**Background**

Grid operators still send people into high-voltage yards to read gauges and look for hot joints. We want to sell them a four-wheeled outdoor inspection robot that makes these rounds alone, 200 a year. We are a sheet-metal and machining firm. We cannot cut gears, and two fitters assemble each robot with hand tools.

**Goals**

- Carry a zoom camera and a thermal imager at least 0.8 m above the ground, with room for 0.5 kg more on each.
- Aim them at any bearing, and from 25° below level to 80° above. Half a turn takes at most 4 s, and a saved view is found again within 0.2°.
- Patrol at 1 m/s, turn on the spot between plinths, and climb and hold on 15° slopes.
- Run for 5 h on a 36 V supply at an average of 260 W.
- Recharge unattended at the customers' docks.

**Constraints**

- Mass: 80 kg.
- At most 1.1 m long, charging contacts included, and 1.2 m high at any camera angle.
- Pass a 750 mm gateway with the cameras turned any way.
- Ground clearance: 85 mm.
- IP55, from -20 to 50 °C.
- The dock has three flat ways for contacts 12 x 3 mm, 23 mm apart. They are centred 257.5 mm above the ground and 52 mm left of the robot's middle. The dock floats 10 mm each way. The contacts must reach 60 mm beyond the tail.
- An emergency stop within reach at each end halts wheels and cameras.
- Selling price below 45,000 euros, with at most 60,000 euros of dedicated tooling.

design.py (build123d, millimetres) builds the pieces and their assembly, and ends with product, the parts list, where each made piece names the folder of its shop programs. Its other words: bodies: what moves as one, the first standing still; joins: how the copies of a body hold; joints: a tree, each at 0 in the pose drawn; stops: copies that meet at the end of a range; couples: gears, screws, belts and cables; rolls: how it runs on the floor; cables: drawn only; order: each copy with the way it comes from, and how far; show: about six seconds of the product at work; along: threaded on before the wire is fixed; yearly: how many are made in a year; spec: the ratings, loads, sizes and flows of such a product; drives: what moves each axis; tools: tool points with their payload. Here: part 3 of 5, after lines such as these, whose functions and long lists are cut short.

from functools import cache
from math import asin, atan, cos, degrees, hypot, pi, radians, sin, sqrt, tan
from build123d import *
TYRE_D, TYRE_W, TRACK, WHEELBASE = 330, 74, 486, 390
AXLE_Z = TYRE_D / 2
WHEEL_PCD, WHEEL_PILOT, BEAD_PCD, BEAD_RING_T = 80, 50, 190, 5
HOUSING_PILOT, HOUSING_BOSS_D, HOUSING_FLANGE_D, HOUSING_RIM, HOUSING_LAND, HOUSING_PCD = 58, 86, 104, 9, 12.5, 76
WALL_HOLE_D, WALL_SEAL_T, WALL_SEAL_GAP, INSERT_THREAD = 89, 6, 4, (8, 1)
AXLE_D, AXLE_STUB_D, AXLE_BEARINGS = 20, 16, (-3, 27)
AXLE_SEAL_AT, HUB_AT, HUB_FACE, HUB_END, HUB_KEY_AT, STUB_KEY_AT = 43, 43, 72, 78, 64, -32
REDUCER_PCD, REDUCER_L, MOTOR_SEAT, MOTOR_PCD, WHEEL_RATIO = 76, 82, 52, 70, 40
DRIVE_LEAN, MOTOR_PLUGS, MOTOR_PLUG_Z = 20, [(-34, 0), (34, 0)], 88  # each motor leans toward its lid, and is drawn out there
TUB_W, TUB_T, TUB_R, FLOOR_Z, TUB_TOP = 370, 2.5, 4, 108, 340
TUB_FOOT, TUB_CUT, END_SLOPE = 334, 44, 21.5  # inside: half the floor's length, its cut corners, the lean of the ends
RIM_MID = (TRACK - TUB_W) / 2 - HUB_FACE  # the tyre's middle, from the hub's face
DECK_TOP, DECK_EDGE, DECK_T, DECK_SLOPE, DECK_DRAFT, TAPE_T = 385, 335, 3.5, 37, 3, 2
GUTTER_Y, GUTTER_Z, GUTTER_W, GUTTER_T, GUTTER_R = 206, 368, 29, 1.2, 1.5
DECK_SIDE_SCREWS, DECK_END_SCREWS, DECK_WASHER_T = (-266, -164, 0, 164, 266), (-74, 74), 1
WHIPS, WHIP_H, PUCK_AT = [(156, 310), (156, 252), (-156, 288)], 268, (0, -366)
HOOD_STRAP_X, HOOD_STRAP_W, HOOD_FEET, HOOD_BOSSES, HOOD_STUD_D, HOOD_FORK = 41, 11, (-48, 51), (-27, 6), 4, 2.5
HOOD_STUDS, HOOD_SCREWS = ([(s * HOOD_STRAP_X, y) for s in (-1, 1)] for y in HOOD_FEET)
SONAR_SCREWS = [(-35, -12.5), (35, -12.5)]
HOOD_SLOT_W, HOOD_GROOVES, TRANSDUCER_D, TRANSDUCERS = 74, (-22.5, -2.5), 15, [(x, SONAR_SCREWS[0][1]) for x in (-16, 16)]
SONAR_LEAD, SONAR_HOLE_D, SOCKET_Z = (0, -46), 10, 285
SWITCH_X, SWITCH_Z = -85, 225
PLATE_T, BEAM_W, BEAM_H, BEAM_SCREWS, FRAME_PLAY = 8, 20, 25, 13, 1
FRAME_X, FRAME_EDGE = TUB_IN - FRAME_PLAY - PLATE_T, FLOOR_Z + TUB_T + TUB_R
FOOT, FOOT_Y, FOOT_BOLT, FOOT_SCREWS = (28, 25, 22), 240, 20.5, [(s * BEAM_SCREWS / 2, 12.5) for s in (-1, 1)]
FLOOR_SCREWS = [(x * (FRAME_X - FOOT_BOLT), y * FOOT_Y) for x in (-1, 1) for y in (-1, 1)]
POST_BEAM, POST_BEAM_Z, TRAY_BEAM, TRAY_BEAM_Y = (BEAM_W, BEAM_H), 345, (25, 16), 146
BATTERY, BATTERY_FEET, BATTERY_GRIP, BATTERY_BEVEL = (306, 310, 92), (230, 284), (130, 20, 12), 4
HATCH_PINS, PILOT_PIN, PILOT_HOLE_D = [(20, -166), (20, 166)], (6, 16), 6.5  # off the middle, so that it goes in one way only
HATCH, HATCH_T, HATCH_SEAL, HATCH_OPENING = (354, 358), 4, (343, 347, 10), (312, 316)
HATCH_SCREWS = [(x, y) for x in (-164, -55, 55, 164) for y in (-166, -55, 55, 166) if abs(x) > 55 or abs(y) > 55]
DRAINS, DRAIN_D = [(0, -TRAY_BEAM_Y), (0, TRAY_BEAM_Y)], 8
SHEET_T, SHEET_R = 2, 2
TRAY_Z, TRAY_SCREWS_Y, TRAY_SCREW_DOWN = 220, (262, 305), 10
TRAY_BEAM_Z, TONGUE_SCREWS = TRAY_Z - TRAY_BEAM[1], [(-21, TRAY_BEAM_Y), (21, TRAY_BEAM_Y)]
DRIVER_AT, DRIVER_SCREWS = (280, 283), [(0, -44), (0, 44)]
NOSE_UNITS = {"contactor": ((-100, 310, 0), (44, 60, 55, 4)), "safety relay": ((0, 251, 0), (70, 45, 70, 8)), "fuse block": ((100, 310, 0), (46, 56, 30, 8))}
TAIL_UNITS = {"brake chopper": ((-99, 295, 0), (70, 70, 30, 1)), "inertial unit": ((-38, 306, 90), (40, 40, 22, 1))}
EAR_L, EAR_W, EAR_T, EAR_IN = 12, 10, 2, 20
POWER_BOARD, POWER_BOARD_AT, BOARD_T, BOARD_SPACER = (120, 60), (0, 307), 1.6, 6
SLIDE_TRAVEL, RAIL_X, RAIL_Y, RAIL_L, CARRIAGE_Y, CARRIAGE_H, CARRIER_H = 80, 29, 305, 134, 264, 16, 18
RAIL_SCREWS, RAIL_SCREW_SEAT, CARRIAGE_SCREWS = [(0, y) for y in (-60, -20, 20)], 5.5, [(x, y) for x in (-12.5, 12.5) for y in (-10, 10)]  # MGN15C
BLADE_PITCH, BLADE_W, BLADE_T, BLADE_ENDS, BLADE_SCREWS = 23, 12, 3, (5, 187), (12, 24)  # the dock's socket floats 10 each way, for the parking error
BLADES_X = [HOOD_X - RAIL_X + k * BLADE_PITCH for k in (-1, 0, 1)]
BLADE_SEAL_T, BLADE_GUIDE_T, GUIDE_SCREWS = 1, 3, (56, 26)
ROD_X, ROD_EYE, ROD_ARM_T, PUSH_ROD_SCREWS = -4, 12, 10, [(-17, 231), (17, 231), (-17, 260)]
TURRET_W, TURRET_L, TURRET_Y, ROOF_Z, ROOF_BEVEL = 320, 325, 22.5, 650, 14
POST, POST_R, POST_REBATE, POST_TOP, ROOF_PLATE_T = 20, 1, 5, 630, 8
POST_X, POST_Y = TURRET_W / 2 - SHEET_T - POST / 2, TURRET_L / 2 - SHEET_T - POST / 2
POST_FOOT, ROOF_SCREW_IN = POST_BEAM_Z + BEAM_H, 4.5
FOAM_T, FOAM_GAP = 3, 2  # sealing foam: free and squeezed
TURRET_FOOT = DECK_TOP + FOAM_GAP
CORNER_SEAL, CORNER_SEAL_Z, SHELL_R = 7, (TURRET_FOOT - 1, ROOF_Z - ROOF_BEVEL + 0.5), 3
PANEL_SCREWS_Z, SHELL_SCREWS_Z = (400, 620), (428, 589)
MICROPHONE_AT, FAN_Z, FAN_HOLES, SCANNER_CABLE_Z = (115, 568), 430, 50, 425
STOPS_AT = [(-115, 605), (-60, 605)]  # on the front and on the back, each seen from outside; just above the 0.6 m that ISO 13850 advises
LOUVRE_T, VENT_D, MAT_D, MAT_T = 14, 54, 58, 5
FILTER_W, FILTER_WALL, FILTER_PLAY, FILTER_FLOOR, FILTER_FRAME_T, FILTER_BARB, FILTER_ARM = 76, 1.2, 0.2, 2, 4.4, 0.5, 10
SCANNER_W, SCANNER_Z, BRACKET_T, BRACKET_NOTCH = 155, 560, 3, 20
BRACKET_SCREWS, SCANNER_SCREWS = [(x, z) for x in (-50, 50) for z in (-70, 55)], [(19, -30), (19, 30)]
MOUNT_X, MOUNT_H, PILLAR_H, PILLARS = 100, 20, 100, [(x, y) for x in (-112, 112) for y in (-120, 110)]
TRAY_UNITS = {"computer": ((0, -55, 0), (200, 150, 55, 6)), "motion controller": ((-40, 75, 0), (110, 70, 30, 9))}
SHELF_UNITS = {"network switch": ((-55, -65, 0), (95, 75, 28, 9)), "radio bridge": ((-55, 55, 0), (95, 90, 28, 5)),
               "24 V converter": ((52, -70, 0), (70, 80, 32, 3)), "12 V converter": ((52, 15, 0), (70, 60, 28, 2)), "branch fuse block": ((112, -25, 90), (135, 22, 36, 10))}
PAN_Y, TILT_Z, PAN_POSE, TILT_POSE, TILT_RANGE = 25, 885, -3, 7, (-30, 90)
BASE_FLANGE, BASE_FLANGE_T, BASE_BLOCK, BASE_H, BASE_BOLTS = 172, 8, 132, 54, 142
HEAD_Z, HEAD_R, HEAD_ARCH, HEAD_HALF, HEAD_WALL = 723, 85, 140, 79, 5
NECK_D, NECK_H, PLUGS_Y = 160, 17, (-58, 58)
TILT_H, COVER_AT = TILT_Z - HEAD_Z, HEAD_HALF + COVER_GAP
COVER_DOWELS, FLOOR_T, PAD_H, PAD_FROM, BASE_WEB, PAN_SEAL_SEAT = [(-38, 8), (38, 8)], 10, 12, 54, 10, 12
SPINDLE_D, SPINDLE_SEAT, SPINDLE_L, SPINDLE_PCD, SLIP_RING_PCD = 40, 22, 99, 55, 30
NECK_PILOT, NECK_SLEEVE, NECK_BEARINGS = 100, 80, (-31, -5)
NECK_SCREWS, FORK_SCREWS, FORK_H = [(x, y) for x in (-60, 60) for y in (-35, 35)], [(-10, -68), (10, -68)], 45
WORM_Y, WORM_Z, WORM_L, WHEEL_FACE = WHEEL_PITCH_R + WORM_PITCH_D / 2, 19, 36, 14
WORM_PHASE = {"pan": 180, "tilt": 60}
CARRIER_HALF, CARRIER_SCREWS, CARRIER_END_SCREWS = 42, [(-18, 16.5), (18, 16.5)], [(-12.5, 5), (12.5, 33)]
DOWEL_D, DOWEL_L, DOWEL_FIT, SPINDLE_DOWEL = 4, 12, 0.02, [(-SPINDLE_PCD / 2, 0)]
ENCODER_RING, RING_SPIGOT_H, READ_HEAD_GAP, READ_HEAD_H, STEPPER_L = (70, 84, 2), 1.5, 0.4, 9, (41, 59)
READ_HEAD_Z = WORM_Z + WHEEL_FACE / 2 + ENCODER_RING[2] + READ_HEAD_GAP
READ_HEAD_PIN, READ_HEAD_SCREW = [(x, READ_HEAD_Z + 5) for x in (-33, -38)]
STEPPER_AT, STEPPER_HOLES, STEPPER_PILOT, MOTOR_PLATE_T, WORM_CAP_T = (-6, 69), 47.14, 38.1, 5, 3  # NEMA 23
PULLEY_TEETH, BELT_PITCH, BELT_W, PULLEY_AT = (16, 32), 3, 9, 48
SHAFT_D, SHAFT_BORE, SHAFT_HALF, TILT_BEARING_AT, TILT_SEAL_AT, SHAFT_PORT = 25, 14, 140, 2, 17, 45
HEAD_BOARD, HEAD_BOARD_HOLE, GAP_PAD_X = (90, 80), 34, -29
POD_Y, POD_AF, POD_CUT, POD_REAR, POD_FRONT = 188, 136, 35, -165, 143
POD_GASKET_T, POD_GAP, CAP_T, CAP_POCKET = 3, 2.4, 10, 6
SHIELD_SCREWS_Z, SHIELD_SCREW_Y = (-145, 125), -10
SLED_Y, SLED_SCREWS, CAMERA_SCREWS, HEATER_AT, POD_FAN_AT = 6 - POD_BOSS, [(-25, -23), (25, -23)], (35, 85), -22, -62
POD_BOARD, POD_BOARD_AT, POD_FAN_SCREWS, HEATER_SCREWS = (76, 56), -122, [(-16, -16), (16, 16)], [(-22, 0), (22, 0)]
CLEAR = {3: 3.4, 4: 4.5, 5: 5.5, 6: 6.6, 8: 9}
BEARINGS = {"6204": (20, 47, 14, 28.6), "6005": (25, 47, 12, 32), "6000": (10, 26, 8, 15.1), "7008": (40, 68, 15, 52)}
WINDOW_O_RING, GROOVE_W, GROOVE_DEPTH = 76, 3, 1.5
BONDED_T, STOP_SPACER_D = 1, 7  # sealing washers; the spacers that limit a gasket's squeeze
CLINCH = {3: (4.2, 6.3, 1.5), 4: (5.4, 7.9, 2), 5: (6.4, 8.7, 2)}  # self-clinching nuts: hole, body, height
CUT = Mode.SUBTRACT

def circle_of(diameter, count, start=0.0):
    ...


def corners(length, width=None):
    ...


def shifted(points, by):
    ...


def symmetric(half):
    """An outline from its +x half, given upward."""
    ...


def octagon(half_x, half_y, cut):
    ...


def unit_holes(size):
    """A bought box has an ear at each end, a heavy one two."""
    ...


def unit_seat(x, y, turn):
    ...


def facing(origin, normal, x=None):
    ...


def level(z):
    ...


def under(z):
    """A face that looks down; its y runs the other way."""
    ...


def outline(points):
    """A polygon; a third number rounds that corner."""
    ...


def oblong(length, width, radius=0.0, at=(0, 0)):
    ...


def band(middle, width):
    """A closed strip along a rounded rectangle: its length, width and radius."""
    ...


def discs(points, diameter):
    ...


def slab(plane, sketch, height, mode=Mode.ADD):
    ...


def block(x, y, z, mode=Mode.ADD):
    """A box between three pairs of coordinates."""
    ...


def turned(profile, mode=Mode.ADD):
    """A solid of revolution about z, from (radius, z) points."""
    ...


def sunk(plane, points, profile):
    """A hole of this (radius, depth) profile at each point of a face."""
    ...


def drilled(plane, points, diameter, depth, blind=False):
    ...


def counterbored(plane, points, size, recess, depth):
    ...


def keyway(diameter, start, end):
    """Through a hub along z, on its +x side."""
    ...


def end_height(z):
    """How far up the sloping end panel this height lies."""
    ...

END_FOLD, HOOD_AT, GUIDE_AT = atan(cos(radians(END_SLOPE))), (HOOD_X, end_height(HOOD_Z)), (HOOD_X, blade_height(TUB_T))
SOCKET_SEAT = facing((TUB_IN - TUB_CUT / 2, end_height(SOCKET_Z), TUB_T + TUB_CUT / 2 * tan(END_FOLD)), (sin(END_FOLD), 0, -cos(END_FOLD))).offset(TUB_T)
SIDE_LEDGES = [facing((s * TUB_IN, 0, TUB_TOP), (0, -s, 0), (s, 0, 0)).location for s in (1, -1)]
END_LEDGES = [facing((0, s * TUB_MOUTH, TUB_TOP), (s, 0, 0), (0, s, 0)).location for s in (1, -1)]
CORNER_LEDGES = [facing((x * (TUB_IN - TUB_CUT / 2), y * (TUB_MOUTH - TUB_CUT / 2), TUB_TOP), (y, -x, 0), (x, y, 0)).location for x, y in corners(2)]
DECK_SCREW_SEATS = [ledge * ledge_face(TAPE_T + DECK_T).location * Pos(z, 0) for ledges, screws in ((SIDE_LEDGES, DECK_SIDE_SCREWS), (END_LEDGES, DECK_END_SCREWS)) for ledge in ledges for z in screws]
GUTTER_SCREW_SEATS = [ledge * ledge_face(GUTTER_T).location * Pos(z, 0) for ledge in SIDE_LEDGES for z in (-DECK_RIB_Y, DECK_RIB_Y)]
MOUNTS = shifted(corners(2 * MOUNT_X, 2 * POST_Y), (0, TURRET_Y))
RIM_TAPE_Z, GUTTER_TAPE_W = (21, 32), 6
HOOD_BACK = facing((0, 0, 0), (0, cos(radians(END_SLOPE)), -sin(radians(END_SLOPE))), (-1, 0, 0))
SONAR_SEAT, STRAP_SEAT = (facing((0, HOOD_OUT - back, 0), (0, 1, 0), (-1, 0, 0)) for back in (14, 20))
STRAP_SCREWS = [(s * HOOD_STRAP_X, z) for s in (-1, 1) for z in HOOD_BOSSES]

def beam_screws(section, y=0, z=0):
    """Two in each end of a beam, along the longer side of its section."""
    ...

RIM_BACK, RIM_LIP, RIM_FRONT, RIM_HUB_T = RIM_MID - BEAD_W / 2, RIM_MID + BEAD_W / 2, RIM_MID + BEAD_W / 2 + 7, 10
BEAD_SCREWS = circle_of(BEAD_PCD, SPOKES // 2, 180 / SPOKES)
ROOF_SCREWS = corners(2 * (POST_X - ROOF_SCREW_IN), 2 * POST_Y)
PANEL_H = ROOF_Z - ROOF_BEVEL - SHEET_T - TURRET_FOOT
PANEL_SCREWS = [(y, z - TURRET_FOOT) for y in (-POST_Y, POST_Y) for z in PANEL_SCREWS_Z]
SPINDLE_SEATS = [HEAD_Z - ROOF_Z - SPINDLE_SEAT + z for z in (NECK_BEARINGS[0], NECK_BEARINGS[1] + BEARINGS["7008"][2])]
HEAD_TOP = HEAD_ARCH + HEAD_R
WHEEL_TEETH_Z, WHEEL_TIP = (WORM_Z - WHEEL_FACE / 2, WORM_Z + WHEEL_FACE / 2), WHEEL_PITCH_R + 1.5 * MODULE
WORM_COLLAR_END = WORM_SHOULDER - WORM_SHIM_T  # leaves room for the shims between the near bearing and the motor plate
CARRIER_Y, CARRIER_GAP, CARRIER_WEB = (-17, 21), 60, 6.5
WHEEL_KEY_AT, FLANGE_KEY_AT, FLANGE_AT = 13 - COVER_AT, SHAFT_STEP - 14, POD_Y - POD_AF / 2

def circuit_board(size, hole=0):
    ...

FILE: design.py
def make_head_board():
    return circuit_board(HEAD_BOARD, HEAD_BOARD_HOLE)


def make_pod_board():
    return circuit_board(POD_BOARD)


# ---------------------------------------------------------------- standard parts

def hexagon(across_flats):
    return outline(circle_of(across_flats / cos(radians(30)), 6))


def screw(head, size, length, key, socket):
    """head: its outline from the shank outward and up to the axis."""
    r, tip, top = size / 2, min(0.12 * size, 0.6), head[-1][1]
    with BuildPart() as part:
        turned([(0, -length), (r - tip, -length), (r, tip - length), *head])
        slab(level(top), hexagon(key), -socket, CUT)
    return part.part


def make_cap_screw(size, length):  # ISO 4762
    r, key = {3: (2.75, 2.5), 4: (3.5, 3), 5: (4.25, 4), 6: (5, 5), 8: (6.5, 6)}[size]
    return screw([(size / 2, 0), (r, 0), (r, 0.9 * size), (0.9 * r, size), (0, size)], size, length, key, 0.55 * size)


def make_button_screw(size, length):  # ISO 7380
    r, high, key = {4: (3.8, 2.2, 2.5), 5: (4.75, 2.75, 3), 6: (5.25, 3.3, 4)}[size]
    return screw([(size / 2, 0), (r, 0), (r, 0.15 * high), (0.9 * r, 0.4 * high), (0.42 * r, high), (0, high)], size, length, key, 0.6 * high)


def make_knob_screw(size, length, diameter, height):
    with BuildPart() as part:
        add(screw([(size / 2, 0), (diameter / 2, 0), (diameter / 2, height - 1), (diameter / 2 - 1, height), (0, height)], size, length, 4, 3))
        slab(level(2), discs(circle_of(diameter + 0.6, 16), 1.6), height, CUT)
    return part.part


def make_shoulder_screw(size, length, shoulder):  # DIN 923
    with BuildPart() as part:
        turned([(0, -length), (size / 2 - 0.4, -length), (size / 2, 0.4 - length), (size / 2, 0), (HOOD_STUD_D / 2, 0), (HOOD_STUD_D / 2, shoulder), (3.5, shoulder), (3.5, shoulder + 1.8), (0, shoulder + 1.8)])
        slab(level(shoulder + 0.9), oblong(8, 0.8), 1, CUT)
    return part.part


def make_countersunk_screw(size, length):  # ISO 10642
    return screw([(size / 2, -0.62 * size), (1.12 * size, 0), (0, 0)], size, length, {4: 2.5, 5: 3}[size], 0.45 * size)


def make_pan_screw(size, length):  # ISO 7045 and ISO 7049
    return screw([(size / 2, 0), (2.75, 0), (2.75, 1.1), (1.6, 2.4), (0, 2.4)], size, length, 2, 1.3)


def make_set_screw(size, length):  # ISO 4026
    return screw([(size / 2, 0), (0, 0)], size, length, size / 2, 0.4 * length)


def make_ring(bore, outside, width):
    """A washer or a spacer; a spring washer's wave and a bonded washer's rubber lip are left off"""
    with BuildPart() as ring:
        turned([(bore / 2, 0), (outside / 2, 0), (outside / 2, width), (bore / 2, width)])
    return ring.part


def make_inner_ring(name):
    """Balls, cage and seals are left off"""
    bore, _, width, land = BEARINGS[name]
    return make_round([(bore / 2 + 0.5, 0), (land / 2, 0), (land / 2, width), (bore / 2 + 0.5, width), (bore / 2, width - 0.5), (bore / 2, 0.5)])


def make_outer_ring(name):
    _, outside, width, land = BEARINGS[name]
    return make_round([(land / 2 + 0.05, 0), (outside / 2 - 0.5, 0), (outside / 2, 0.5), (outside / 2, width - 0.5), (outside / 2 - 0.5, width), (land / 2 + 0.05, width)])


def make_lip_seal(shaft, outside, width):  # DIN 3760 A
    r, rim = shaft / 2, outside / 2 + 0.1
    return make_round([(r - 0.35, 1.5), (r + 0.8, 0.5), (r + 2.3, 0.5), (r + 2.3, width - 2), (rim - 1.8, width - 2), (rim - 1.8, 0), (rim, 0), (rim, width), (r + 0.5, width), (r + 0.8, 3.5)])


def make_grommet(hole, sheet, bores, bore):
    lip = hole / 2 + min(3, 0.15 * hole)
    with BuildPart() as grommet:
        turned([(0, -sheet - 2), (lip, -sheet - 2), (lip, -sheet), (hole / 2, -sheet), (hole / 2, 0), (lip, 0), (lip, 2), (0, 2)])
        drilled(level(2), bores, bore, sheet + 4)
    return grommet.part


def make_drain_valve():
    """Pushed in from below; the slit lips that shut it are left off"""
    r = DRAIN_D / 2
    return make_round([(1.5, -HATCH_T - 2), (r, -HATCH_T - 2), (2 * r, -HATCH_T - 1), (2 * r, -HATCH_T), (r, -HATCH_T), (r, 0), (r + 0.6, 0), (r, 1), (1.5, 1)])


def make_clinch_nut(size):
    hole, body, height = CLINCH[size]
    return make_round([(size / 2, -0.9), (hole / 2, -0.9), (hole / 2, 0), (body / 2, 0), (body / 2, height), (size / 2, height)])


def make_pilot_pin():
    """Its head is pressed flush into the sheet, in sealant."""
    (diameter, length), head = PILOT_PIN, PILOT_HOLE_D / 2 + 0.045
    return make_round([(0, 0), (head, 0), (head, 2.3), (diameter / 2, 2.3), (diameter / 2, length - 7), (1, length), (0, length)])


def make_o_ring(bore, cord):
    with BuildPart() as ring:
        Torus((bore + cord) / 2, cord / 2)
    return ring.part


def make_laid_o_ring(middle, cord):
    """Laid in a groove along a rounded rectangle."""
    with BuildPart() as ring:
        with BuildSketch(Plane.XZ), Locations((middle[0] / 2, 0)):
            Circle(cord / 2)
        sweep(path=oblong(*middle).wire())
    return ring.part


def make_nut(size, across_flats, height):
    with BuildPart() as nut:
        slab(Plane.XY, hexagon(across_flats), height)
        drilled(level(height), [(0, 0)], size, height)
    return nut.part


def make_locknut(size, face, outside, height, slot):  # DIN 981
    with BuildPart() as nut:
        turned([(size / 2, 0), (face / 2, 0), (outside / 2, 0.3 * (outside - face)), (outside / 2, height), (size / 2, height)])
        with PolarLocations(outside / 2, 4):
            Box(2 * slot[1], slot[0], 2 * height + 2, mode=CUT)
    return nut.part


def make_dowel(diameter, length):  # ISO 2338 and ISO 8734
    with BuildPart() as pin:
        turned([(0, 0), (diameter / 2 - 0.4, 0), (diameter / 2, 0.4), (diameter / 2, length - 0.4), (diameter / 2 - 0.4, length), (0, length)])
    return pin.part


def make_key(width, height, length):  # DIN 6885 A
    with BuildPart() as key:
        with BuildSketch():
            SlotOverall(length, width, rotation=90)
        extrude(amount=height)
    return key.part


def make_standoff(size, outline_, height, stud, depth):
    """Tapped at the top; below a stud, or tapped too."""
    with BuildPart() as part:
        slab(Plane.XY, outline_, height)
        drilled(level(height), [(0, 0)], size, depth)
        if stud:
            slab(Plane.XY, discs([(0, 0)], size), -stud)
        else:
            drilled(under(0), [(0, 0)], size, depth)
    return part.part


def make_pad(length, width, height, radius=2):
    with BuildPart() as pad:
        slab(Plane.XY, oblong(length, width, radius), height)
    return pad.part


def make_round(profile):
    """A round bought part, from its half section."""
    with BuildPart() as part:
        turned(profile)
    return part.part


# ---------------------------------------------------------------- bought units

def make_reducer_case():
    """z = 0 lies on the side plate, and the motor stands on +x."""
    seat = facing((MOTOR_SEAT, 0, -REDUCER_L), (1, 0, 0))
    with BuildPart() as case:
        slab(level(-12), oblong(70, 70, 8), 12)
        turned([(0, 2), (HOUSING_PILOT / 2 - 0.02, 2), (HOUSING_PILOT / 2 - 0.02, -1), (32, -1), (32, 30 - REDUCER_L), (0, 30 - REDUCER_L)])
        slab(level(-REDUCER_L - 31), oblong(62, 62, 10), 62)
        slab(seat, discs([(0, 0)], 56), -25)
        slab(seat, oblong(60, 60, 4), -10)
        sunk(level(2), [(0, 0)], [(14.05, 0), (14.05, 45.95), (20.05, 45.95), (20.05, 62.05), (14.05, 62.05), (14.05, REDUCER_L + 14)])
        sunk(seat, [(0, 0)], [(25.02, 0), (25.02, 3.5), (12.05, 3.5), (12.05, 11.95), (15.05, 11.95), (15.05, 22.05), (12.05, 22.05), (12.05, MOTOR_SEAT)])
        drilled(Plane.XY, circle_of(REDUCER_PCD, 4, 45), 5, 11)
        drilled(seat, circle_of(MOTOR_PCD, 4, 45), 4, 10)
    return case.part


def make_reducer_output():
    with BuildPart() as shaft:
        turned([(0, -REDUCER_L - 11.9), (14, -REDUCER_L - 11.9), (14, -60), (20, -60), (20, -44), (14, -44), (14, 1), (0, 1)])
        drilled(level(1), [(0, 0)], AXLE_STUB_D, 45)
        keyway(AXLE_STUB_D, -44, 1)
    return shaft.part


def make_reducer_input():
    """A keyed hollow shaft; z = 0 is the motor's face."""
    with BuildPart() as shaft:
        turned([(0, 14.5 - MOTOR_SEAT), (12, 14.5 - MOTOR_SEAT), (12, -22), (15, -22), (15, -12), (12, -12), (12, -4), (7, -4), (7, -31), (0, -31)])
        block((0, 9.3), (-2.5, 2.5), (-31, -4), CUT)
    return shaft.part


def make_wheel_motor_rotor():
    with BuildPart() as rotor:
        turned([(0, -30), (7, -30), (7, 14), (15, 14), (15, 50), (5, 50), (5, 110), (0, 110)])
        block((0, 9), (-2.5, 2.5), (-28, -8))  # DIN 6885, 5 wide
    return rotor.part


def make_wheel_motor():
    with BuildPart() as motor:
        slab(Plane.XY, oblong(60, 60, 4), 7)
        slab(Plane.XY, discs([(0, 0)], 50), -3)
        slab(Plane.XY, outline(octagon(30, 30, 17)), 92)
        slab(Plane.XY, discs([(0, 0)], 54), 118)
        block((-38, 38), (-11, 11), (MOTOR_PLUG_Z - 20, MOTOR_PLUG_Z))  # its two plugs look toward the lid
        drilled(level(7), circle_of(MOTOR_PCD, 4, 45), CLEAR[4], 7)
        sunk(under(-3), [(0, 0)], [(7.05, 0), (7.05, 16.95), (15.3, 16.95), (15.3, 53.05), (5.05, 53.05), (5.05, 114)])
    return motor.part


def make_brake_lever():
    """Stands on the motor's brake. Thrown over its centre it holds the brake open, and its switch stops the driver."""
    with BuildPart() as lever:
        slab(level(118), oblong(16, 12, 2), 5)
        slab(level(118), oblong(10, 3, 1), 24)
    return lever.part


PLUG_H, PLUG_PITCH = 6, 13
DRIVER_PLUGS, BATTERY_PLUGS = [(x, y) for y in (-24, 0, 24) for x in (-14, 14)], [(x, -112) for x in (-16, 0, 16)]


def plugs(plane, points):
    """Keyed plugs, in their sockets."""
    for x, y in points:
        slab(plane, outline(shifted([(-5, -5), (5, -5), (5, 2.5), (2.5, 5), (-5, 5)], (x, y))), PLUG_H)


def unit_plugs(size):
    length, width, _, count = size
    rows = -(-count // ((length - 5) // PLUG_PITCH))
    columns = -(-count // rows)
    return [((k % columns - (columns - 1) / 2) * PLUG_PITCH, (1, -1, 0)[k // columns] * (width / 2 - 8)) for k in range(count)]


def ears(points):
    """Mounting ears that stand out along x."""
    for x, y in points:
        slab(Plane.XY, oblong(EAR_L + 4, EAR_W, 2, (x - 2 * x / abs(x), y)), EAR_T)
    drilled(level(EAR_T), points, CLEAR[4], EAR_T)


def make_servo_driver():
    with BuildPart() as driver:
        slab(Plane.XY, oblong(70, 100, 3), 3)
        slab(Plane.XY, oblong(70, 76, 2), 22)
        plugs(level(22), DRIVER_PLUGS)
        drilled(level(3), DRIVER_SCREWS, CLEAR[4], 3)
    return driver.part

def make_boxed_unit(size, fins=0):
    """A cased unit with its plugs on top, and cooling fins between them."""
    length, width, height, _ = size
    with BuildPart() as unit:
        slab(Plane.XY, oblong(length, width, 3), height - PLUG_H)
        for k in range(fins):
            x = (k + 0.5) * (length - 6) / fins - (length - 6) / 2
            block((x - 1.5, x + 1.5), (16 - width / 2, width / 2 - 16), (0, height))
        plugs(level(height - PLUG_H), unit_plugs(size))
        ears(unit_holes(size))
    return unit.part


def make_battery():
    """Its plugs are sunk in the top; each end has a grip, and its bevelled edge leads it into the tub's floor."""
    (length, width, height), (wide, deep, bar) = BATTERY, BATTERY_GRIP
    with BuildPart() as battery:
        slab(Plane.XY, oblong(length, width, 8), height)
        chamfer(battery.edges().group_by(Axis.Z)[-1], BATTERY_BEVEL)
        slab(level(height), oblong(70, 32, 5, BATTERY_PLUGS[1]), -PLUG_H, CUT)
        plugs(level(height - PLUG_H), BATTERY_PLUGS)
        for s in (-1, 1):
            slab(Plane.XY, oblong(wide, 2 * deep, 5, (0, s * width / 2)), height - bar, CUT)
        drilled(under(0), corners(*BATTERY_FEET), 6, 13)
    return battery.part


RAIL_SECTION = [(7.5, 0), (7.5, 5.5), (6.3, 7), (7.5, 8.5), (7.5, 10)]


def make_rail():
    with BuildPart() as rail:
        slab(Plane.XZ.offset(-RAIL_L / 2), outline(symmetric(RAIL_SECTION)), RAIL_L)
        counterbored(level(RAIL_SECTION[-1][1]), RAIL_SCREWS, 3, RAIL_SECTION[-1][1] - RAIL_SCREW_SEAT, RAIL_SECTION[-1][1])
    return rail.part


def make_carriage():
    with BuildPart() as carriage:
        block((-16, 16), (-21.5, 21.5), (4, CARRIAGE_H))
        slab(Plane.XZ.offset(-25), outline(symmetric([(x + 0.03, z * 1.003) for x, z in RAIL_SECTION])), 50, CUT)
        drilled(level(CARRIAGE_H), CARRIAGE_SCREWS, 3, 4.5)
    return carriage.part


ROD_Z, ROD_L = CARRIAGE_H + CARRIER_H / 2, 126


def make_push_rod_case():
    """y is measured from the robot's middle, z from the tray."""
    mouth, piston = CARRIAGE_Y + ROD_EYE - 8, CARRIAGE_Y + ROD_EYE - ROD_L
    with BuildPart() as case:
        slab(Plane.XZ.offset(-mouth), oblong(22, 36, 4, (0, 18)), mouth - 136)
        sunk(facing((0, mouth, ROD_Z), (0, 1, 0)), [(0, 0)], [(5.05, 0), (5.05, mouth - piston - SLIDE_TRAVEL - 6), (7.05, mouth - piston - SLIDE_TRAVEL - 6), (7.05, mouth - piston)])
        ears(PUSH_ROD_SCREWS)
    return case.part


def make_tape(middle, width):
    with BuildPart() as tape:
        slab(Plane.XY, band(middle, width), FOAM_T)
    return tape.part


def make_sonar():
    with BuildPart() as sonar:
        slab(level(-2), oblong(78, 9, 2, (0, SONAR_SCREWS[0][1])), 2)
        slab(level(-16), oblong(60, 28, 3, (0, SONAR_SCREWS[0][1])), 16)
        slab(Plane.XY, discs(TRANSDUCERS, TRANSDUCER_D), 15.5)
        drilled(Plane.XY, SONAR_SCREWS, 3.2, 2)
    return sonar.part


SCAN_Y, SCAN_BACK, SCAN_TOP, SCAN_LID, SCAN_SILL, SCAN_BELLY, SCAN_FOOT = -88, -50, 85, 5, -22, -80, -160


def scanner_plan(radius, less=0):
    r = SCANNER_W / 2 - less / 3
    return outline([(-r, -32), (-r, SCAN_Y - r + less / 2, radius), (r, SCAN_Y - r + less / 2, radius), (r, -32)])


def make_scanner():
    with BuildPart() as scanner:
        block((BRACKET_T - SCANNER_W / 2, SCANNER_W / 2 - BRACKET_T), (-32, -7), (SCAN_BELLY, SCAN_TOP))
        block((-SCANNER_W / 2, SCANNER_W / 2), (SCAN_BACK, -32), (SCAN_SILL, SCAN_TOP))
        slab(level(SCAN_TOP - SCAN_LID), scanner_plan(76), SCAN_LID)
        loft([Pos(0, 0, SCAN_BELLY) * scanner_plan(48, 10), Pos(0, 0, SCAN_SILL) * scanner_plan(76)], ruled=True)
        slab(level(SCAN_BELLY - 3), oblong(18, 12, 4, (0, SCAN_Y - SCANNER_W / 2 + 8)), 12)  # the boss of its front screw
        for s in (-1, 1):
            block((s * (SCANNER_W / 2 - 1.5), s * SCANNER_W), (SCAN_BACK + 3, SCAN_BACK + 4.5), (SCAN_BELLY, SCAN_TOP), CUT)  # the seam of its case
            drilled(facing((s * (SCANNER_W / 2 - BRACKET_T), 0, 0), (s, 0, 0), (0, -1, 0)), SCANNER_SCREWS, 6, 10)
    return scanner.part


def make_scanner_window():
    with BuildPart() as window:
        turned([(0, SCAN_SILL), (73, SCAN_SILL), (73, -6, 3), (67, 2, 6), (60, 48, 20), (74, SCAN_TOP - SCAN_LID), (0, SCAN_TOP - SCAN_LID)])
        block((-80, 80), (SCAN_BACK - SCAN_Y, 80), (SCAN_SILL, SCAN_TOP), CUT)
        block((-75, 75), (SCAN_BACK - SCAN_Y - 3, SCAN_BACK - SCAN_Y), (SCAN_SILL, SCAN_TOP - SCAN_LID))
    return window.part


def make_scanner_plug():
    with BuildPart() as plug:
        slab(level(SCAN_BELLY), oblong(146, 56, 7, (0, -35)), SCAN_FOOT - SCAN_BELLY)
    return plug.part


def make_fan(size, thickness, holes, hole_d):
    with BuildPart() as fan:
        slab(Plane.XY, oblong(size, size, 4), thickness)
        turned([(size / 5, 0), (size / 2 - 2, 0), (size / 2 - 2, thickness), (size / 5, thickness)], CUT)
        with PolarLocations(size / 3, 4), Locations((0, 0, 1)):
            Box(size / 3 - 1, 3, 2)
        drilled(level(thickness), corners(holes), hole_d, thickness)
    return fan.part


def louvre(size, pocket):
    """Its slats overlap and fall outward, in front of a pocket that drains."""
    fall = LOUVRE_T - pocket
    slab(Plane.XY, oblong(size, size, 3), LOUVRE_T)
    drilled(under(0), [(0, 0)], MAT_D, pocket)
    block((-4, 4), (-size / 2, 0), (pocket - 2, pocket), CUT)
    for k in range(-3, 4):
        y, wide = 7 * k - 1, 30 if abs(k) == 3 else 44 if abs(k) == 2 else 52
        slab(Plane.YZ.offset(-wide / 2), outline([(y, pocket), (y + 5, pocket), (y + 5 - fall, LOUVRE_T), (y - fall, LOUVRE_T)]), wide, CUT)


def make_outlet_grille():
    with BuildPart() as grille:
        louvre(66, MAT_T)
        drilled(under(0), corners(FAN_HOLES), 4, 9)
    return grille.part


def make_filter_frame():
    """Stays screwed to the wall. The mat lies on its cross, and the cover hooks under its rim."""
    width = FILTER_W - 2 * (FILTER_WALL + FILTER_PLAY)
    with BuildPart() as frame:
        slab(Plane.XY, oblong(width - 2, width - 2, 2), FILTER_FLOOR)
        slab(level(FILTER_FLOOR), oblong(width, width, 2), FILTER_FRAME_T - FILTER_FLOOR)
        recess = FILTER_FRAME_T - FILTER_FLOOR
        sunk(level(FILTER_FRAME_T), [(0, 0)], [(MAT_D / 2, 0), (MAT_D / 2, recess), (VENT_D / 2, recess), (VENT_D / 2, FILTER_FRAME_T)])
        counterbored(level(FILTER_FRAME_T), corners(FAN_HOLES), 4, recess, FILTER_FRAME_T)
        for size in ((MAT_D, 2), (2, MAT_D)):
            slab(Plane.XY, oblong(*size), FILTER_FLOOR)
    return frame.part


def make_filter_cover():
    """Snaps over the frame with two barbed arms, and pulls off by hand."""
    inner = FILTER_W / 2 - FILTER_WALL
    reach = FILTER_PLAY + FILTER_BARB
    with BuildPart() as cover:
        louvre(FILTER_W, FILTER_FLOOR + MAT_T)
        slab(Plane.XY, oblong(2 * inner, 2 * inner, 2), FILTER_FRAME_T, CUT)
        for s in (-1, 1):
            block((s * (inner - 1), s * FILTER_W), (-FILTER_ARM / 2 - 1, FILTER_ARM / 2 + 1), (0, FILTER_ARM), CUT)
            arm = [(inner, 0), (FILTER_W / 2, 0), (FILTER_W / 2, FILTER_ARM), (inner, FILTER_ARM), (inner, 3 * reach), (inner - reach, 2 * reach)]
            slab(Plane.XZ.offset(-FILTER_ARM / 2), outline([(s * x, z) for x, z in arm][::s]), FILTER_ARM)
    return cover.part


def make_stepper():
    """NEMA 23, with an encoder behind; its shaft points to +z."""
    with BuildPart() as motor:
        slab(Plane.XY, oblong(56.4, 56.4, 4), -8)
        slab(Plane.XY, outline(octagon(28.2, 28.2, 9)), -STEPPER_L[0])
        slab(Plane.XY, discs([(0, 0)], 46), -STEPPER_L[1])
        slab(Plane.XY, discs([(0, 0)], STEPPER_PILOT), 1.6)
        drilled(Plane.XY, corners(STEPPER_HOLES), 4, 7)
        sunk(level(1.6), [(0, 0)], [(3.22, 0), (3.22, 11.55), (15.2, 11.55), (15.2, 33.65), (3.22, 33.65), (3.22, 55)])
    return motor.part


def make_stepper_shaft():
    with BuildPart() as shaft:
        turned([(0, -53), (3.175, -53), (3.175, -32), (15, -32), (15, -10), (3.175, -10), (3.175, 22), (0, 22)])
        block((2.7, 4), (-3, 3), (4, 22), CUT)
    return shaft.part


def pulley_radius(teeth):
    return teeth * BELT_PITCH / pi / 2 - 0.38


def make_pulley(teeth, bore, hub):
    r = pulley_radius(teeth)
    with BuildPart() as pulley:
        slab(level(7), discs([(0, 0)], 2 * r), 10)
        slab(level(7), discs(circle_of(2 * r - 0.5, teeth), 1.8), 10, CUT)
        turned([(0, 0), (hub / 2, 0), (hub / 2, 6), (r + 2.2, 6), (r + 2.2, 7), (0, 7)])
        slab(level(17), discs([(0, 0)], 2 * r + 4.4), 1)
        drilled(level(18), [(0, 0)], bore, 18)
        drilled(facing((hub / 2, 0, 3), (1, 0, 0)), [(0, 0)], 3, hub / 2)
    return pulley.part


def belt_loop(grow):
    span = hypot(STEPPER_AT[0], STEPPER_AT[1] - WORM_Z)
    small, large = (pulley_radius(teeth) + grow for teeth in PULLEY_TEETH)
    c = (large - small) / span
    s = sqrt(1 - c * c)
    with BuildSketch() as loop:
        with BuildLine():
            ThreePointArc((large * c, large * s), (-large, 0), (large * c, -large * s))
            ThreePointArc((span + small * c, small * s), (span + small, 0), (span + small * c, -small * s))
            for side in (-1, 1):
                Line((large * c, side * large * s), (span + small * c, side * small * s))
        make_face()
    return loop.sketch


def make_belt():
    """Its teeth, which lie in the pulleys' grooves, are left off"""
    with BuildPart() as belt:
        slab(Plane.XY, belt_loop(1.3), BELT_W)
        slab(Plane.XY, belt_loop(0), BELT_W, CUT)
    return belt.part


def make_read_head():
    with BuildPart() as head:
        block((-CARRIER_HALF, -22), (-31, -17), (READ_HEAD_Z, READ_HEAD_Z + READ_HEAD_H))
        drilled(facing((0, -31, 0), (0, -1, 0)), [READ_HEAD_SCREW], 3.2, 14)
        slab(facing((0, CARRIER_Y[0], 0), (0, -1, 0)), discs([READ_HEAD_PIN], 2), -3)
    return head.part


def make_slip_ring():
    with BuildPart() as stator:
        turned([(0, -40), (11, -40), (11, 0), (19, 0), (19, 2.5), (4.05, 2.5), (4.05, -20.05), (0, -20.05)])
        drilled(level(2.5), circle_of(SLIP_RING_PCD, 3, 60), 3.2, 2.5)
    return stator.part


def make_slip_ring_rotor():
    with BuildPart() as rotor:
        slab(level(-20), discs([(0, 0)], 8), 35)
        for s in (-1, 1):
            block((s * 3.5, s * 5), (-4, 4), (7, 15), CUT)
    return rotor.part


def make_camera(width, top, rear, lens_d, lens_from):
    """Stands on the sled with its optical axis on the pod's."""
    foot = SLED_Y + SHEET_T
    with BuildPart() as camera:
        slab(level(rear), oblong(width, top - foot, 4, (0, (top + foot) / 2)), lens_from - rear)
        turned([(0, lens_from), (lens_d / 2 - 3, lens_from), (lens_d / 2 - 3, 118), (lens_d / 2, 120), (lens_d / 2, 138), (lens_d / 2 - 3, 138), (lens_d / 2 - 4, 133), (0, 136)])
        drilled(facing((0, foot, 0), (0, -1, 0)), [(0, z) for z in CAMERA_SCREWS], 6.35, 8)
    return camera.part


def make_heater():
    with BuildPart() as heater:
        slab(Plane.XY, oblong(52, 18, 2), 4)
        drilled(level(4), HEATER_SCREWS, 3.2, 4)
    return heater.part


# ---------------------------------------------------------------- where the copies stand

def at(frame, points=((0, 0),), z=0.0):
    """Places on one frame or on several, with their z along the frame's."""
    return [(f.location if isinstance(f, Plane) else f) * Pos(x, y, z) for f in (frame if isinstance(frame, list) else [frame]) for x, y in points]


def behind(frame, points=((0, 0),), z=0.0):
    """The same, turned over."""
    return [place * Rot(180, 0, 0) for place in at(frame, points, z)]


def moved(frames, *by):
    return [frame * (b.location if isinstance(b, Plane) else b) for frame in frames for b in by]


def keyed(frames, floor, z):
    return moved(frames, facing((floor, 0, z), (1, 0, 0)))


WORLD, HALF_TURNS = Location(), [Rot(0, 0, 180), Location()]
AXLES = [facing((s * TUB_W / 2, y * WHEELBASE / 2, AXLE_Z), (s, 0, 0), (0, 0, 1)).location for s in (1, -1) for y in (-1, 1)]
WHEELS, LEANS = ["front left", "rear left", "front right", "rear right"], (1, -1, -1, 1)
HOUSINGS = [axle * Rot(0, 0, s * DRIVE_LEAN) for axle, s in zip(AXLES, LEANS)]
REDUCERS, RIMS = at(HOUSINGS, z=FRAME_X - TUB_W / 2), at(AXLES, z=HUB_FACE)
MOTORS = [seat * Rot(0, 0, 90 + 90 * s) for seat, s in zip(moved(REDUCERS, facing((MOTOR_SEAT, 0, -REDUCER_L), (1, 0, 0))), LEANS)]
SIDES = [facing((s * FRAME_X, 0, 0), (s, 0, 0), (0, s, 0)).location for s in (1, -1)]
FEET = at(HALF_TURNS[::-1], [(FRAME_X, -FOOT_Y), (FRAME_X, FOOT_Y)], FLOOR_Z + TUB_T)
ENDS = moved(HALF_TURNS, facing((0, TUB_FOOT, FLOOR_Z + TUB_T), (0, -cos(radians(END_SLOPE)), sin(radians(END_SLOPE)))).offset(-TUB_T))  # nose, tail
HOODS = moved(ENDS, Pos(*HOOD_AT) * Rot(END_SLOPE - 90, 0, 0))
KEY_SWITCH = behind(ENDS[1], [(SWITCH_X, end_height(SWITCH_Z))])
SOCKET, BLADE_SEAL = moved(ENDS[1:], SOCKET_SEAT), at(ENDS[1], [GUIDE_AT], TUB_T)
POST_BEAMS = at(WORLD, [(0, TURRET_Y + s * POST_Y) for s in (-1, 1)], POST_BEAM_Z)
TRAY_BEAMS, GUTTERS = at(HALF_TURNS, [(0, TRAY_BEAM_Y)], TRAY_BEAM_Z), at(HALF_TURNS, [(0, GUTTER_Y)], GUTTER_Z)
NOSE_TRAY, TAIL_TRAY = at(HALF_TURNS, z=TRAY_Z)
DRIVERS = behind(SIDES, [(s * DRIVER_AT[0], DRIVER_AT[1]) for s in (-1, 1)])
RAIL_SEAT, CARRIAGE, ROD_SEAT = at(TAIL_TRAY, [(RAIL_X, RAIL_Y), (RAIL_X, CARRIAGE_Y), (ROD_X, 0)], SHEET_T)
BLADES = at(CARRIAGE, [(x, 0) for x in BLADES_X], CARRIAGE_H + CARRIER_H)
ROD_END = CARRIAGE * facing((ROD_X - RAIL_X, ROD_EYE, ROD_Z), (0, 1, 0)).location
TRAY = Pos(0, TURRET_Y, POST_FOOT + MOUNT_H)
SHELF = TRAY * Pos(0, 0, SHEET_T + PILLAR_H)
FRONT = facing((0, TURRET_Y - TURRET_L / 2, 0), (0, -1, 0)).location
BACK = facing((0, TURRET_Y + TURRET_L / 2, 0), (0, 1, 0), (-1, 0, 0)).location
STOPS = at(FRONT, STOPS_AT[:1]) + at(BACK, STOPS_AT[1:])
FILTERS = at(ENDS[0], [HOOD_AT], TUB_T) + at(BACK, [(0, FAN_Z)])  # the outlet's under the nose lid, the inlet's outside
PANELS = [facing((s * (TURRET_W / 2 - SHEET_T), TURRET_Y, TURRET_FOOT), (s, 0, 0), (0, s, 0)).location for s in (1, -1)]
SCANNER = Pos(0, TURRET_Y - TURRET_L / 2, SCANNER_Z)
BASE, SPINDLE = Pos(0, PAN_Y, ROOF_Z), Pos(0, PAN_Y, ROOF_Z + SPINDLE_SEAT)
HEAD = Pos(0, PAN_Y, HEAD_Z) * Rot(0, 0, PAN_POSE)
TILTED = HEAD * Pos(0, 0, TILT_H) * Rot(0, TILT_POSE, 0)
SHAFT = TILTED * facing((0, 0, 0), (0, 1, 0)).location
COVERS = [HEAD * Rot(0, 0, a) * facing((0, -COVER_AT, TILT_H), (0, -1, 0)).location for a in (0, 180)]
GEARS = [HEAD * Pos(0, 0, PAD_H), HEAD * facing((0, -COVER_AT, TILT_H), (0, 1, 0)).location]  # pan, tilt
GEAR_WHEELS = [Pos(0, PAN_Y, HEAD_Z + PAD_H), SHAFT * Pos(0, 0, -COVER_AT)]
CARRIERS = at(GEARS, [(0, WORM_Y)])
PLATES = moved(CARRIERS, facing((CARRIER_HALF, 0, 0), (1, 0, 0)))
WORM_LINES, STEPPERS = at(PLATES, [(0, WORM_Z)], -CARRIER_HALF), at(PLATES, [STEPPER_AT])
WORMS = [line * Rot(0, 0, phase) for line, phase in zip(WORM_LINES, WORM_PHASE.values())]
PULLEYS = at(STEPPERS, z=PULLEY_AT - CARRIER_HALF), at(WORMS, z=PULLEY_AT)
FLANGES = [SHAFT * Rot(a, 0, 0) * Pos(0, 0, -FLANGE_AT) for a in (0, 180)]
PODS = [TILTED * facing((0, s * POD_Y, 0), (-1, 0, 0), (0, -1, 0)).location for s in (-1, 1)]  # left, right
FRONT_CAPS, REAR_CAPS = at(PODS, z=POD_FRONT + POD_GAP), moved(PODS, Pos(0, 0, POD_REAR - POD_GAP) * Rot(0, 180, 0))
SLEDS = moved(PODS, facing((0, SLED_Y, 0), (0, 1, 0)))
SHIELD_SEATS = [pod * seat.location for pod, s in zip(PODS, (1, -1)) for z in SHIELD_SCREWS_Z
                for seat in (facing((0, POD_AF / 2, z), (0, 1, 0)), facing((s * POD_AF / 2, SHIELD_SCREW_Y, z), (s, 0, 0)))]
BOARD_SEATS = [(COVERS[1] * Rot(180, 0, 0), HEAD_BOARD), (NOSE_TRAY * Pos(*POWER_BOARD_AT, SHEET_T), POWER_BOARD), *[(sled * Pos(0, -POD_BOARD_AT, SHEET_T), POD_BOARD) for sled in SLEDS]]
UNITS = {name: (frame * unit_seat(*place), size) for frame, units in ((NOSE_TRAY, NOSE_UNITS), (TAIL_TRAY, TAIL_UNITS), (TRAY, TRAY_UNITS), (SHELF, SHELF_UNITS)) for name, (place, size) in units.items()}
SLIP_RING = SPINDLE * Pos(0, 0, SPINDLE_L)
BEARING_SEATS = {"Axle": [axle * Pos(0, 0, z) for axle in AXLES for z in AXLE_BEARINGS], "Pan": [HEAD * Pos(0, 0, z) for z in NECK_BEARINGS], "Tilt": at(COVERS, z=TILT_BEARING_AT),
                 "Worm": moved(WORM_LINES, Pos(0, 0, -CARRIER_HALF), Pos(0, 0, WORM_COLLAR_END))}

PLACES = {
    "Tub pan": [Pos(0, 0, FLOOR_Z)], "Tub nose": ENDS[:1], "Tub tail": ENDS[1:], "Rim side": SIDE_LEDGES, "Rim end": END_LEDGES, "Rim corner": CORNER_LEDGES,
    **{name: [Pos(0, 0, DECK_EDGE)] for name in ("Deck", "Nose lid", "Tail lid")}, "Deck bearer": at(POST_BEAMS, z=BEAM_H),
    "Gutter": GUTTERS, "Gutter screw": GUTTER_SCREW_SEATS, "Gutter sealant": moved(GUTTERS, *HALF_TURNS), "Gutter tape": at(GUTTERS, [(0, s * (GUTTER_W + GUTTER_TAPE_W) / 2) for s in (-1, 1)]),
    "Deck tape": at(HALF_TURNS, z=DECK_EDGE), "Lid tape": at(HALF_TURNS, z=DECK_EDGE), "Deck spacer": at(DECK_SCREW_SEATS, z=-DECK_T - TAPE_T),
    "Deck washer": DECK_SCREW_SEATS, "Deck screw": at(DECK_SCREW_SEATS, z=0.85 * DECK_WASHER_T),
    "Hood": HOODS, "Hood screw": at(ENDS, shifted(HOOD_SCREWS, HOOD_AT), TUB_T), "Hood stud": behind(ENDS, shifted(HOOD_STUDS, HOOD_AT)), "Hood nut": at(ENDS, shifted(HOOD_STUDS, HOOD_AT), TUB_T),
    "Hood strap": at(HOODS, [(-HOOD_STRAP_X, 0), (HOOD_STRAP_X, 0)]), "Hood strap screw": behind(moved(HOODS, STRAP_SEAT), STRAP_SCREWS, -SHEET_T),
    "Ultrasonic sensor": moved(HOODS, SONAR_SEAT), "Sensor screw": behind(moved(HOODS, SONAR_SEAT), SONAR_SCREWS, -2),
    "Sensor grommet": at(ENDS, shifted([SONAR_LEAD], HOOD_AT), TUB_T), "Outlet grille": moved(HOODS[:1], HOOD_BACK),
    "Blade seal": BLADE_SEAL, "Blade guide": at(BLADE_SEAL, z=BLADE_SEAL_T), "Guide screw": at(BLADE_SEAL, corners(*GUIDE_SCREWS), BLADE_SEAL_T + BLADE_GUIDE_T), "Charging socket": SOCKET,
    "Stop button body": STOPS, "Stop button": STOPS, "Stop button nut": behind(STOPS, z=-SHEET_T), "Key switch": KEY_SWITCH,
    "Microphone": at(FRONT, [MICROPHONE_AT]), "Panel nut": behind(KEY_SWITCH, z=-TUB_T) + behind(FRONT, [MICROPHONE_AT], -SHEET_T) + behind(SOCKET, z=-TUB_T),
    "Antenna base": at(WORLD, WHIPS, DECK_TOP), "Antenna whip": at(WORLD, WHIPS, DECK_TOP), "Antenna nut": behind(WORLD, WHIPS, DECK_TOP - DECK_T),
    "Satellite antenna": at(WORLD, [PUCK_AT], DECK_TOP), "Satellite antenna nut": behind(WORLD, [PUCK_AT], DECK_TOP - DECK_T),
    "Side plate": SIDES, "Post beam": POST_BEAMS, "Tray beam": TRAY_BEAMS,
    "Frame foot": FEET, "Foot screw": at(moved(FEET, facing((PLATE_T, 0, 0), (1, 0, 0))), FOOT_SCREWS),
    "Floor washer": behind(WORLD, FLOOR_SCREWS, FLOOR_Z), "Floor screw": behind(WORLD, FLOOR_SCREWS, FLOOR_Z - BONDED_T),
    "Frame screw": [p for side, s in zip(SIDES, (1, -1)) for section, beams in ((POST_BEAM, POST_BEAMS), (TRAY_BEAM, TRAY_BEAMS)) for beam_ in beams
                    for p in at(side, beam_screws(section, s * beam_.position.Y, beam_.position.Z), PLATE_T)],
    "Hatch pin": at(WORLD, HATCH_PINS, FLOOR_Z - HATCH_T), "Drain valve": at(WORLD, DRAINS, FLOOR_Z),
    "Battery": [Pos(0, 0, FLOOR_Z)], "Battery hatch": [Pos(0, 0, FLOOR_Z - HATCH_T)], "Hatch O-ring": [Pos(0, 0, FLOOR_Z - GROOVE_DEPTH / 2)], "Hatch nut": at(WORLD, HATCH_SCREWS, FLOOR_Z + TUB_T),
    "Hatch washer": behind(WORLD, HATCH_SCREWS, FLOOR_Z - HATCH_T), "Hatch screw": behind(WORLD, HATCH_SCREWS, FLOOR_Z - HATCH_T - BONDED_T),
    "Battery washer": behind(WORLD, corners(*BATTERY_FEET), FLOOR_Z - HATCH_T), "Battery screw": behind(WORLD, corners(*BATTERY_FEET), FLOOR_Z - HATCH_T - BONDED_T),
    "Nose tray": [NOSE_TRAY], "Tail tray": [TAIL_TRAY], "Tongue screw": at([NOSE_TRAY, TAIL_TRAY], TONGUE_SCREWS, SHEET_T),
    "Tray screw": behind(SIDES, [(s * y, TRAY_Z - SHEET_R - TRAY_SCREW_DOWN) for s in (-1, 1) for y in TRAY_SCREWS_Y], -SHEET_T),
    "Servo driver": DRIVERS, "Driver screw": at(DRIVERS, DRIVER_SCREWS, 3),
    **{name[0].upper() + name[1:]: [place] for name, (place, size) in UNITS.items()},
    "Unit screw": [p for place, size in UNITS.values() for p in at(place, unit_holes(size), EAR_T)],
    "Unit nut": [p for place, size in UNITS.values() for p in behind(place, unit_holes(size), -SHEET_T)],
    "Slide rail": [RAIL_SEAT], "Slide carriage": [CARRIAGE], "Rail screw": at(RAIL_SEAT, RAIL_SCREWS, RAIL_SCREW_SEAT), "Rail nut": behind(RAIL_SEAT, RAIL_SCREWS, -SHEET_T),
    "Push rod case": [ROD_SEAT], "Push rod": [ROD_END], "Slide screw": at(ROD_SEAT, PUSH_ROD_SCREWS, EAR_T), "Slide nut": behind(ROD_SEAT, PUSH_ROD_SCREWS, -SHEET_T),
    "Contact carrier": at(CARRIAGE, z=CARRIAGE_H), "Carriage screw": at(CARRIAGE, CARRIAGE_SCREWS, CARRIAGE_H + CARRIER_H - 5), "Rod screw": at(ROD_END, z=ROD_ARM_T),
    "Contact blade": BLADES, "Blade washer": at(BLADES, [(0, y) for y in BLADE_SCREWS], BLADE_T), "Blade screw": at(BLADES, [(0, y) for y in BLADE_SCREWS], BLADE_T + 0.5),
    "Reducer case": REDUCERS, "Reducer output": at(AXLES, z=FRAME_X - TUB_W / 2), "Reducer input": MOTORS, "Reducer screw": at(REDUCERS, circle_of(REDUCER_PCD, 4, 45), PLATE_T),
    "Wheel motor": MOTORS, "Wheel motor rotor": MOTORS, "Brake lever": MOTORS, "Motor screw": at(MOTORS, circle_of(MOTOR_PCD, 4, 45), 7),
    "Axle housing": HOUSINGS, "Wall seal": at(AXLES, z=(WALL_SEAL_GAP - WALL_SEAL_T) / 2), "Thread insert": at(REDUCERS, circle_of(HOUSING_PCD, 4), PLATE_T),
    "Housing washer": at(HOUSINGS, circle_of(HOUSING_PCD, 4), HOUSING_LAND), "Housing screw": at(HOUSINGS, circle_of(HOUSING_PCD, 4), HOUSING_LAND + BONDED_T),
    **{f"{name} bearing {ring} ring": seats for name, seats in BEARING_SEATS.items() for ring in ("inner", "outer")},
    "Axle": AXLES, "Bearing spacer": at(AXLES, z=AXLE_BEARINGS[0] + BEARINGS["6204"][2]), "Hub shim": at(AXLES, z=HUB_AT - 2), "Axle seal": at(AXLES, z=AXLE_SEAL_AT + 1),
    "Reducer key": keyed(AXLES, AXLE_STUB_D / 2 - 3, STUB_KEY_AT), "Hub key": keyed(AXLES, AXLE_D / 2 - 3.5, HUB_KEY_AT) + keyed([SHAFT], SHAFT_D / 2 - 3.5, WHEEL_KEY_AT),
    "Wheel hub": AXLES, "Axle washer": at(AXLES, z=HUB_END), "Axle nut, thread lock": at(AXLES, z=HUB_END + 3),
    "Wheel rim": RIMS, "Tyre": at(RIMS, z=RIM_MID), "Bead ring": at(RIMS, z=RIM_BACK - BEAD_RING_T),
    "Bead screw, thread lock": behind(RIMS, BEAD_SCREWS, RIM_BACK - BEAD_RING_T), "Wheel screw, thread lock": at(RIMS, circle_of(WHEEL_PCD, 4, 45), RIM_HUB_T),
    "Post": [beam_ * Rot(0, 0, a) * Pos(POST_X, 0, BEAM_H) for beam_ in POST_BEAMS for a in (0, 180)], "Post screw": behind(POST_BEAMS, [(POST_X, 0), (-POST_X, 0)]),
    "Roof plate": [Pos(0, TURRET_Y, POST_TOP)], "Roof screw": at(Pos(0, TURRET_Y), ROOF_SCREWS, POST_TOP + ROOF_PLATE_T),
    "Roof spacer": at(Pos(0, PAN_Y), corners(BASE_BOLTS), POST_TOP + ROOF_PLATE_T),
    "Turret shell": [Pos(0, TURRET_Y, ROOF_Z)], "Shell screw": at([FRONT, BACK], [(x, z) for x in (-POST_X, POST_X) for z in SHELL_SCREWS_Z]),
    "Side panel": PANELS, "Panel screw": at(PANELS, PANEL_SCREWS, SHEET_T), "Panel tape": behind(PANELS, [(0, PANEL_H)]),
    "Corner seal": at(Pos(0, TURRET_Y), corners(2 * POST_X + POST - POST_REBATE, 2 * POST_Y + POST - POST_REBATE), CORNER_SEAL_Z[0]), "Roof sealant": moved([Pos(0, TURRET_Y, ROOF_Z)], *HALF_TURNS),
    "Turret fan": behind(BACK, [(0, FAN_Z)], -SHEET_T),

    "Filter frame": FILTERS, "Filter screw": at(FILTERS, corners(FAN_HOLES), FILTER_FLOOR), "Vent mat": at(FILTERS, z=FILTER_FLOOR), "Filter cover": FILTERS,
    "Scanner bracket": at(FRONT, [(0, SCANNER_Z)]), "Bracket screw": behind(FRONT, shifted(BRACKET_SCREWS, (0, SCANNER_Z)), -SHEET_T),
    "Laser scanner": [SCANNER], "Scanner window": [SCANNER * Pos(0, SCAN_Y)], "Scanner plug": [SCANNER],
    "Scanner screw": at([SCANNER * facing((s * SCANNER_W / 2, 0, 0), (s, 0, 0), (0, -1, 0)).location for s in (1, -1)], SCANNER_SCREWS),
    "Rubber mount": at(WORLD, MOUNTS, POST_FOOT), "Mount screw": at(WORLD, MOUNTS, POST_FOOT + MOUNT_H + SHEET_T),
    "Electronics tray": [TRAY], "Electronics shelf": [SHELF], "Pillar": at(TRAY, PILLARS, SHEET_T), "Pillar screw": behind(TRAY, PILLARS) + at(SHELF, PILLARS, SHEET_T),
    "Pan base": [BASE], "Base washer": at(BASE, corners(BASE_BOLTS), BASE_FLANGE_T), "Base screw": at(BASE, corners(BASE_BOLTS), BASE_FLANGE_T + BONDED_T),
    "Base tape": at(BASE, z=FOAM_GAP - FOAM_T), "Pan seal": at(BASE, z=BASE_H - PAN_SEAL_SEAT),
    "Pan spindle": [SPINDLE], "Pan spacer": at(SPINDLE, z=SPINDLE_SEATS[0] + BEARINGS["7008"][2]),
    "Spindle dowel": at(SPINDLE, SPINDLE_DOWEL, -DOWEL_L / 2), "Spindle screw": behind(SPINDLE, circle_of(SPINDLE_PCD, 4, 45), -10), "Pan key": keyed([GEAR_WHEELS[0]], SPINDLE_D / 2 - 4, 11),
    "Pan wheel": GEAR_WHEELS[:1], "Tilt wheel": GEAR_WHEELS[1:], "Pan locknut": at(GEAR_WHEELS[0], z=WHEEL_TEETH_Z[1]), "Encoder ring": at(GEAR_WHEELS, z=WHEEL_TEETH_Z[1]),
    "Slip ring": [SLIP_RING], "Slip ring rotor": [SLIP_RING * Rot(0, 0, PAN_POSE)], "Slip ring screw": at(SLIP_RING, circle_of(SLIP_RING_PCD, 3, 60), 2.5),
    "Slip ring fork": GEARS[:1], "Fork screw": at(GEARS[0], FORK_SCREWS, SHEET_T),
    "Pan neck": [HEAD], "Neck screw": behind(HEAD, NECK_SCREWS, 7 - NECK_H), "Head housing": [HEAD], "Plug screw": at(HEAD, [(0, y) for y in PLUGS_Y], HEAD_TOP + 1.5),
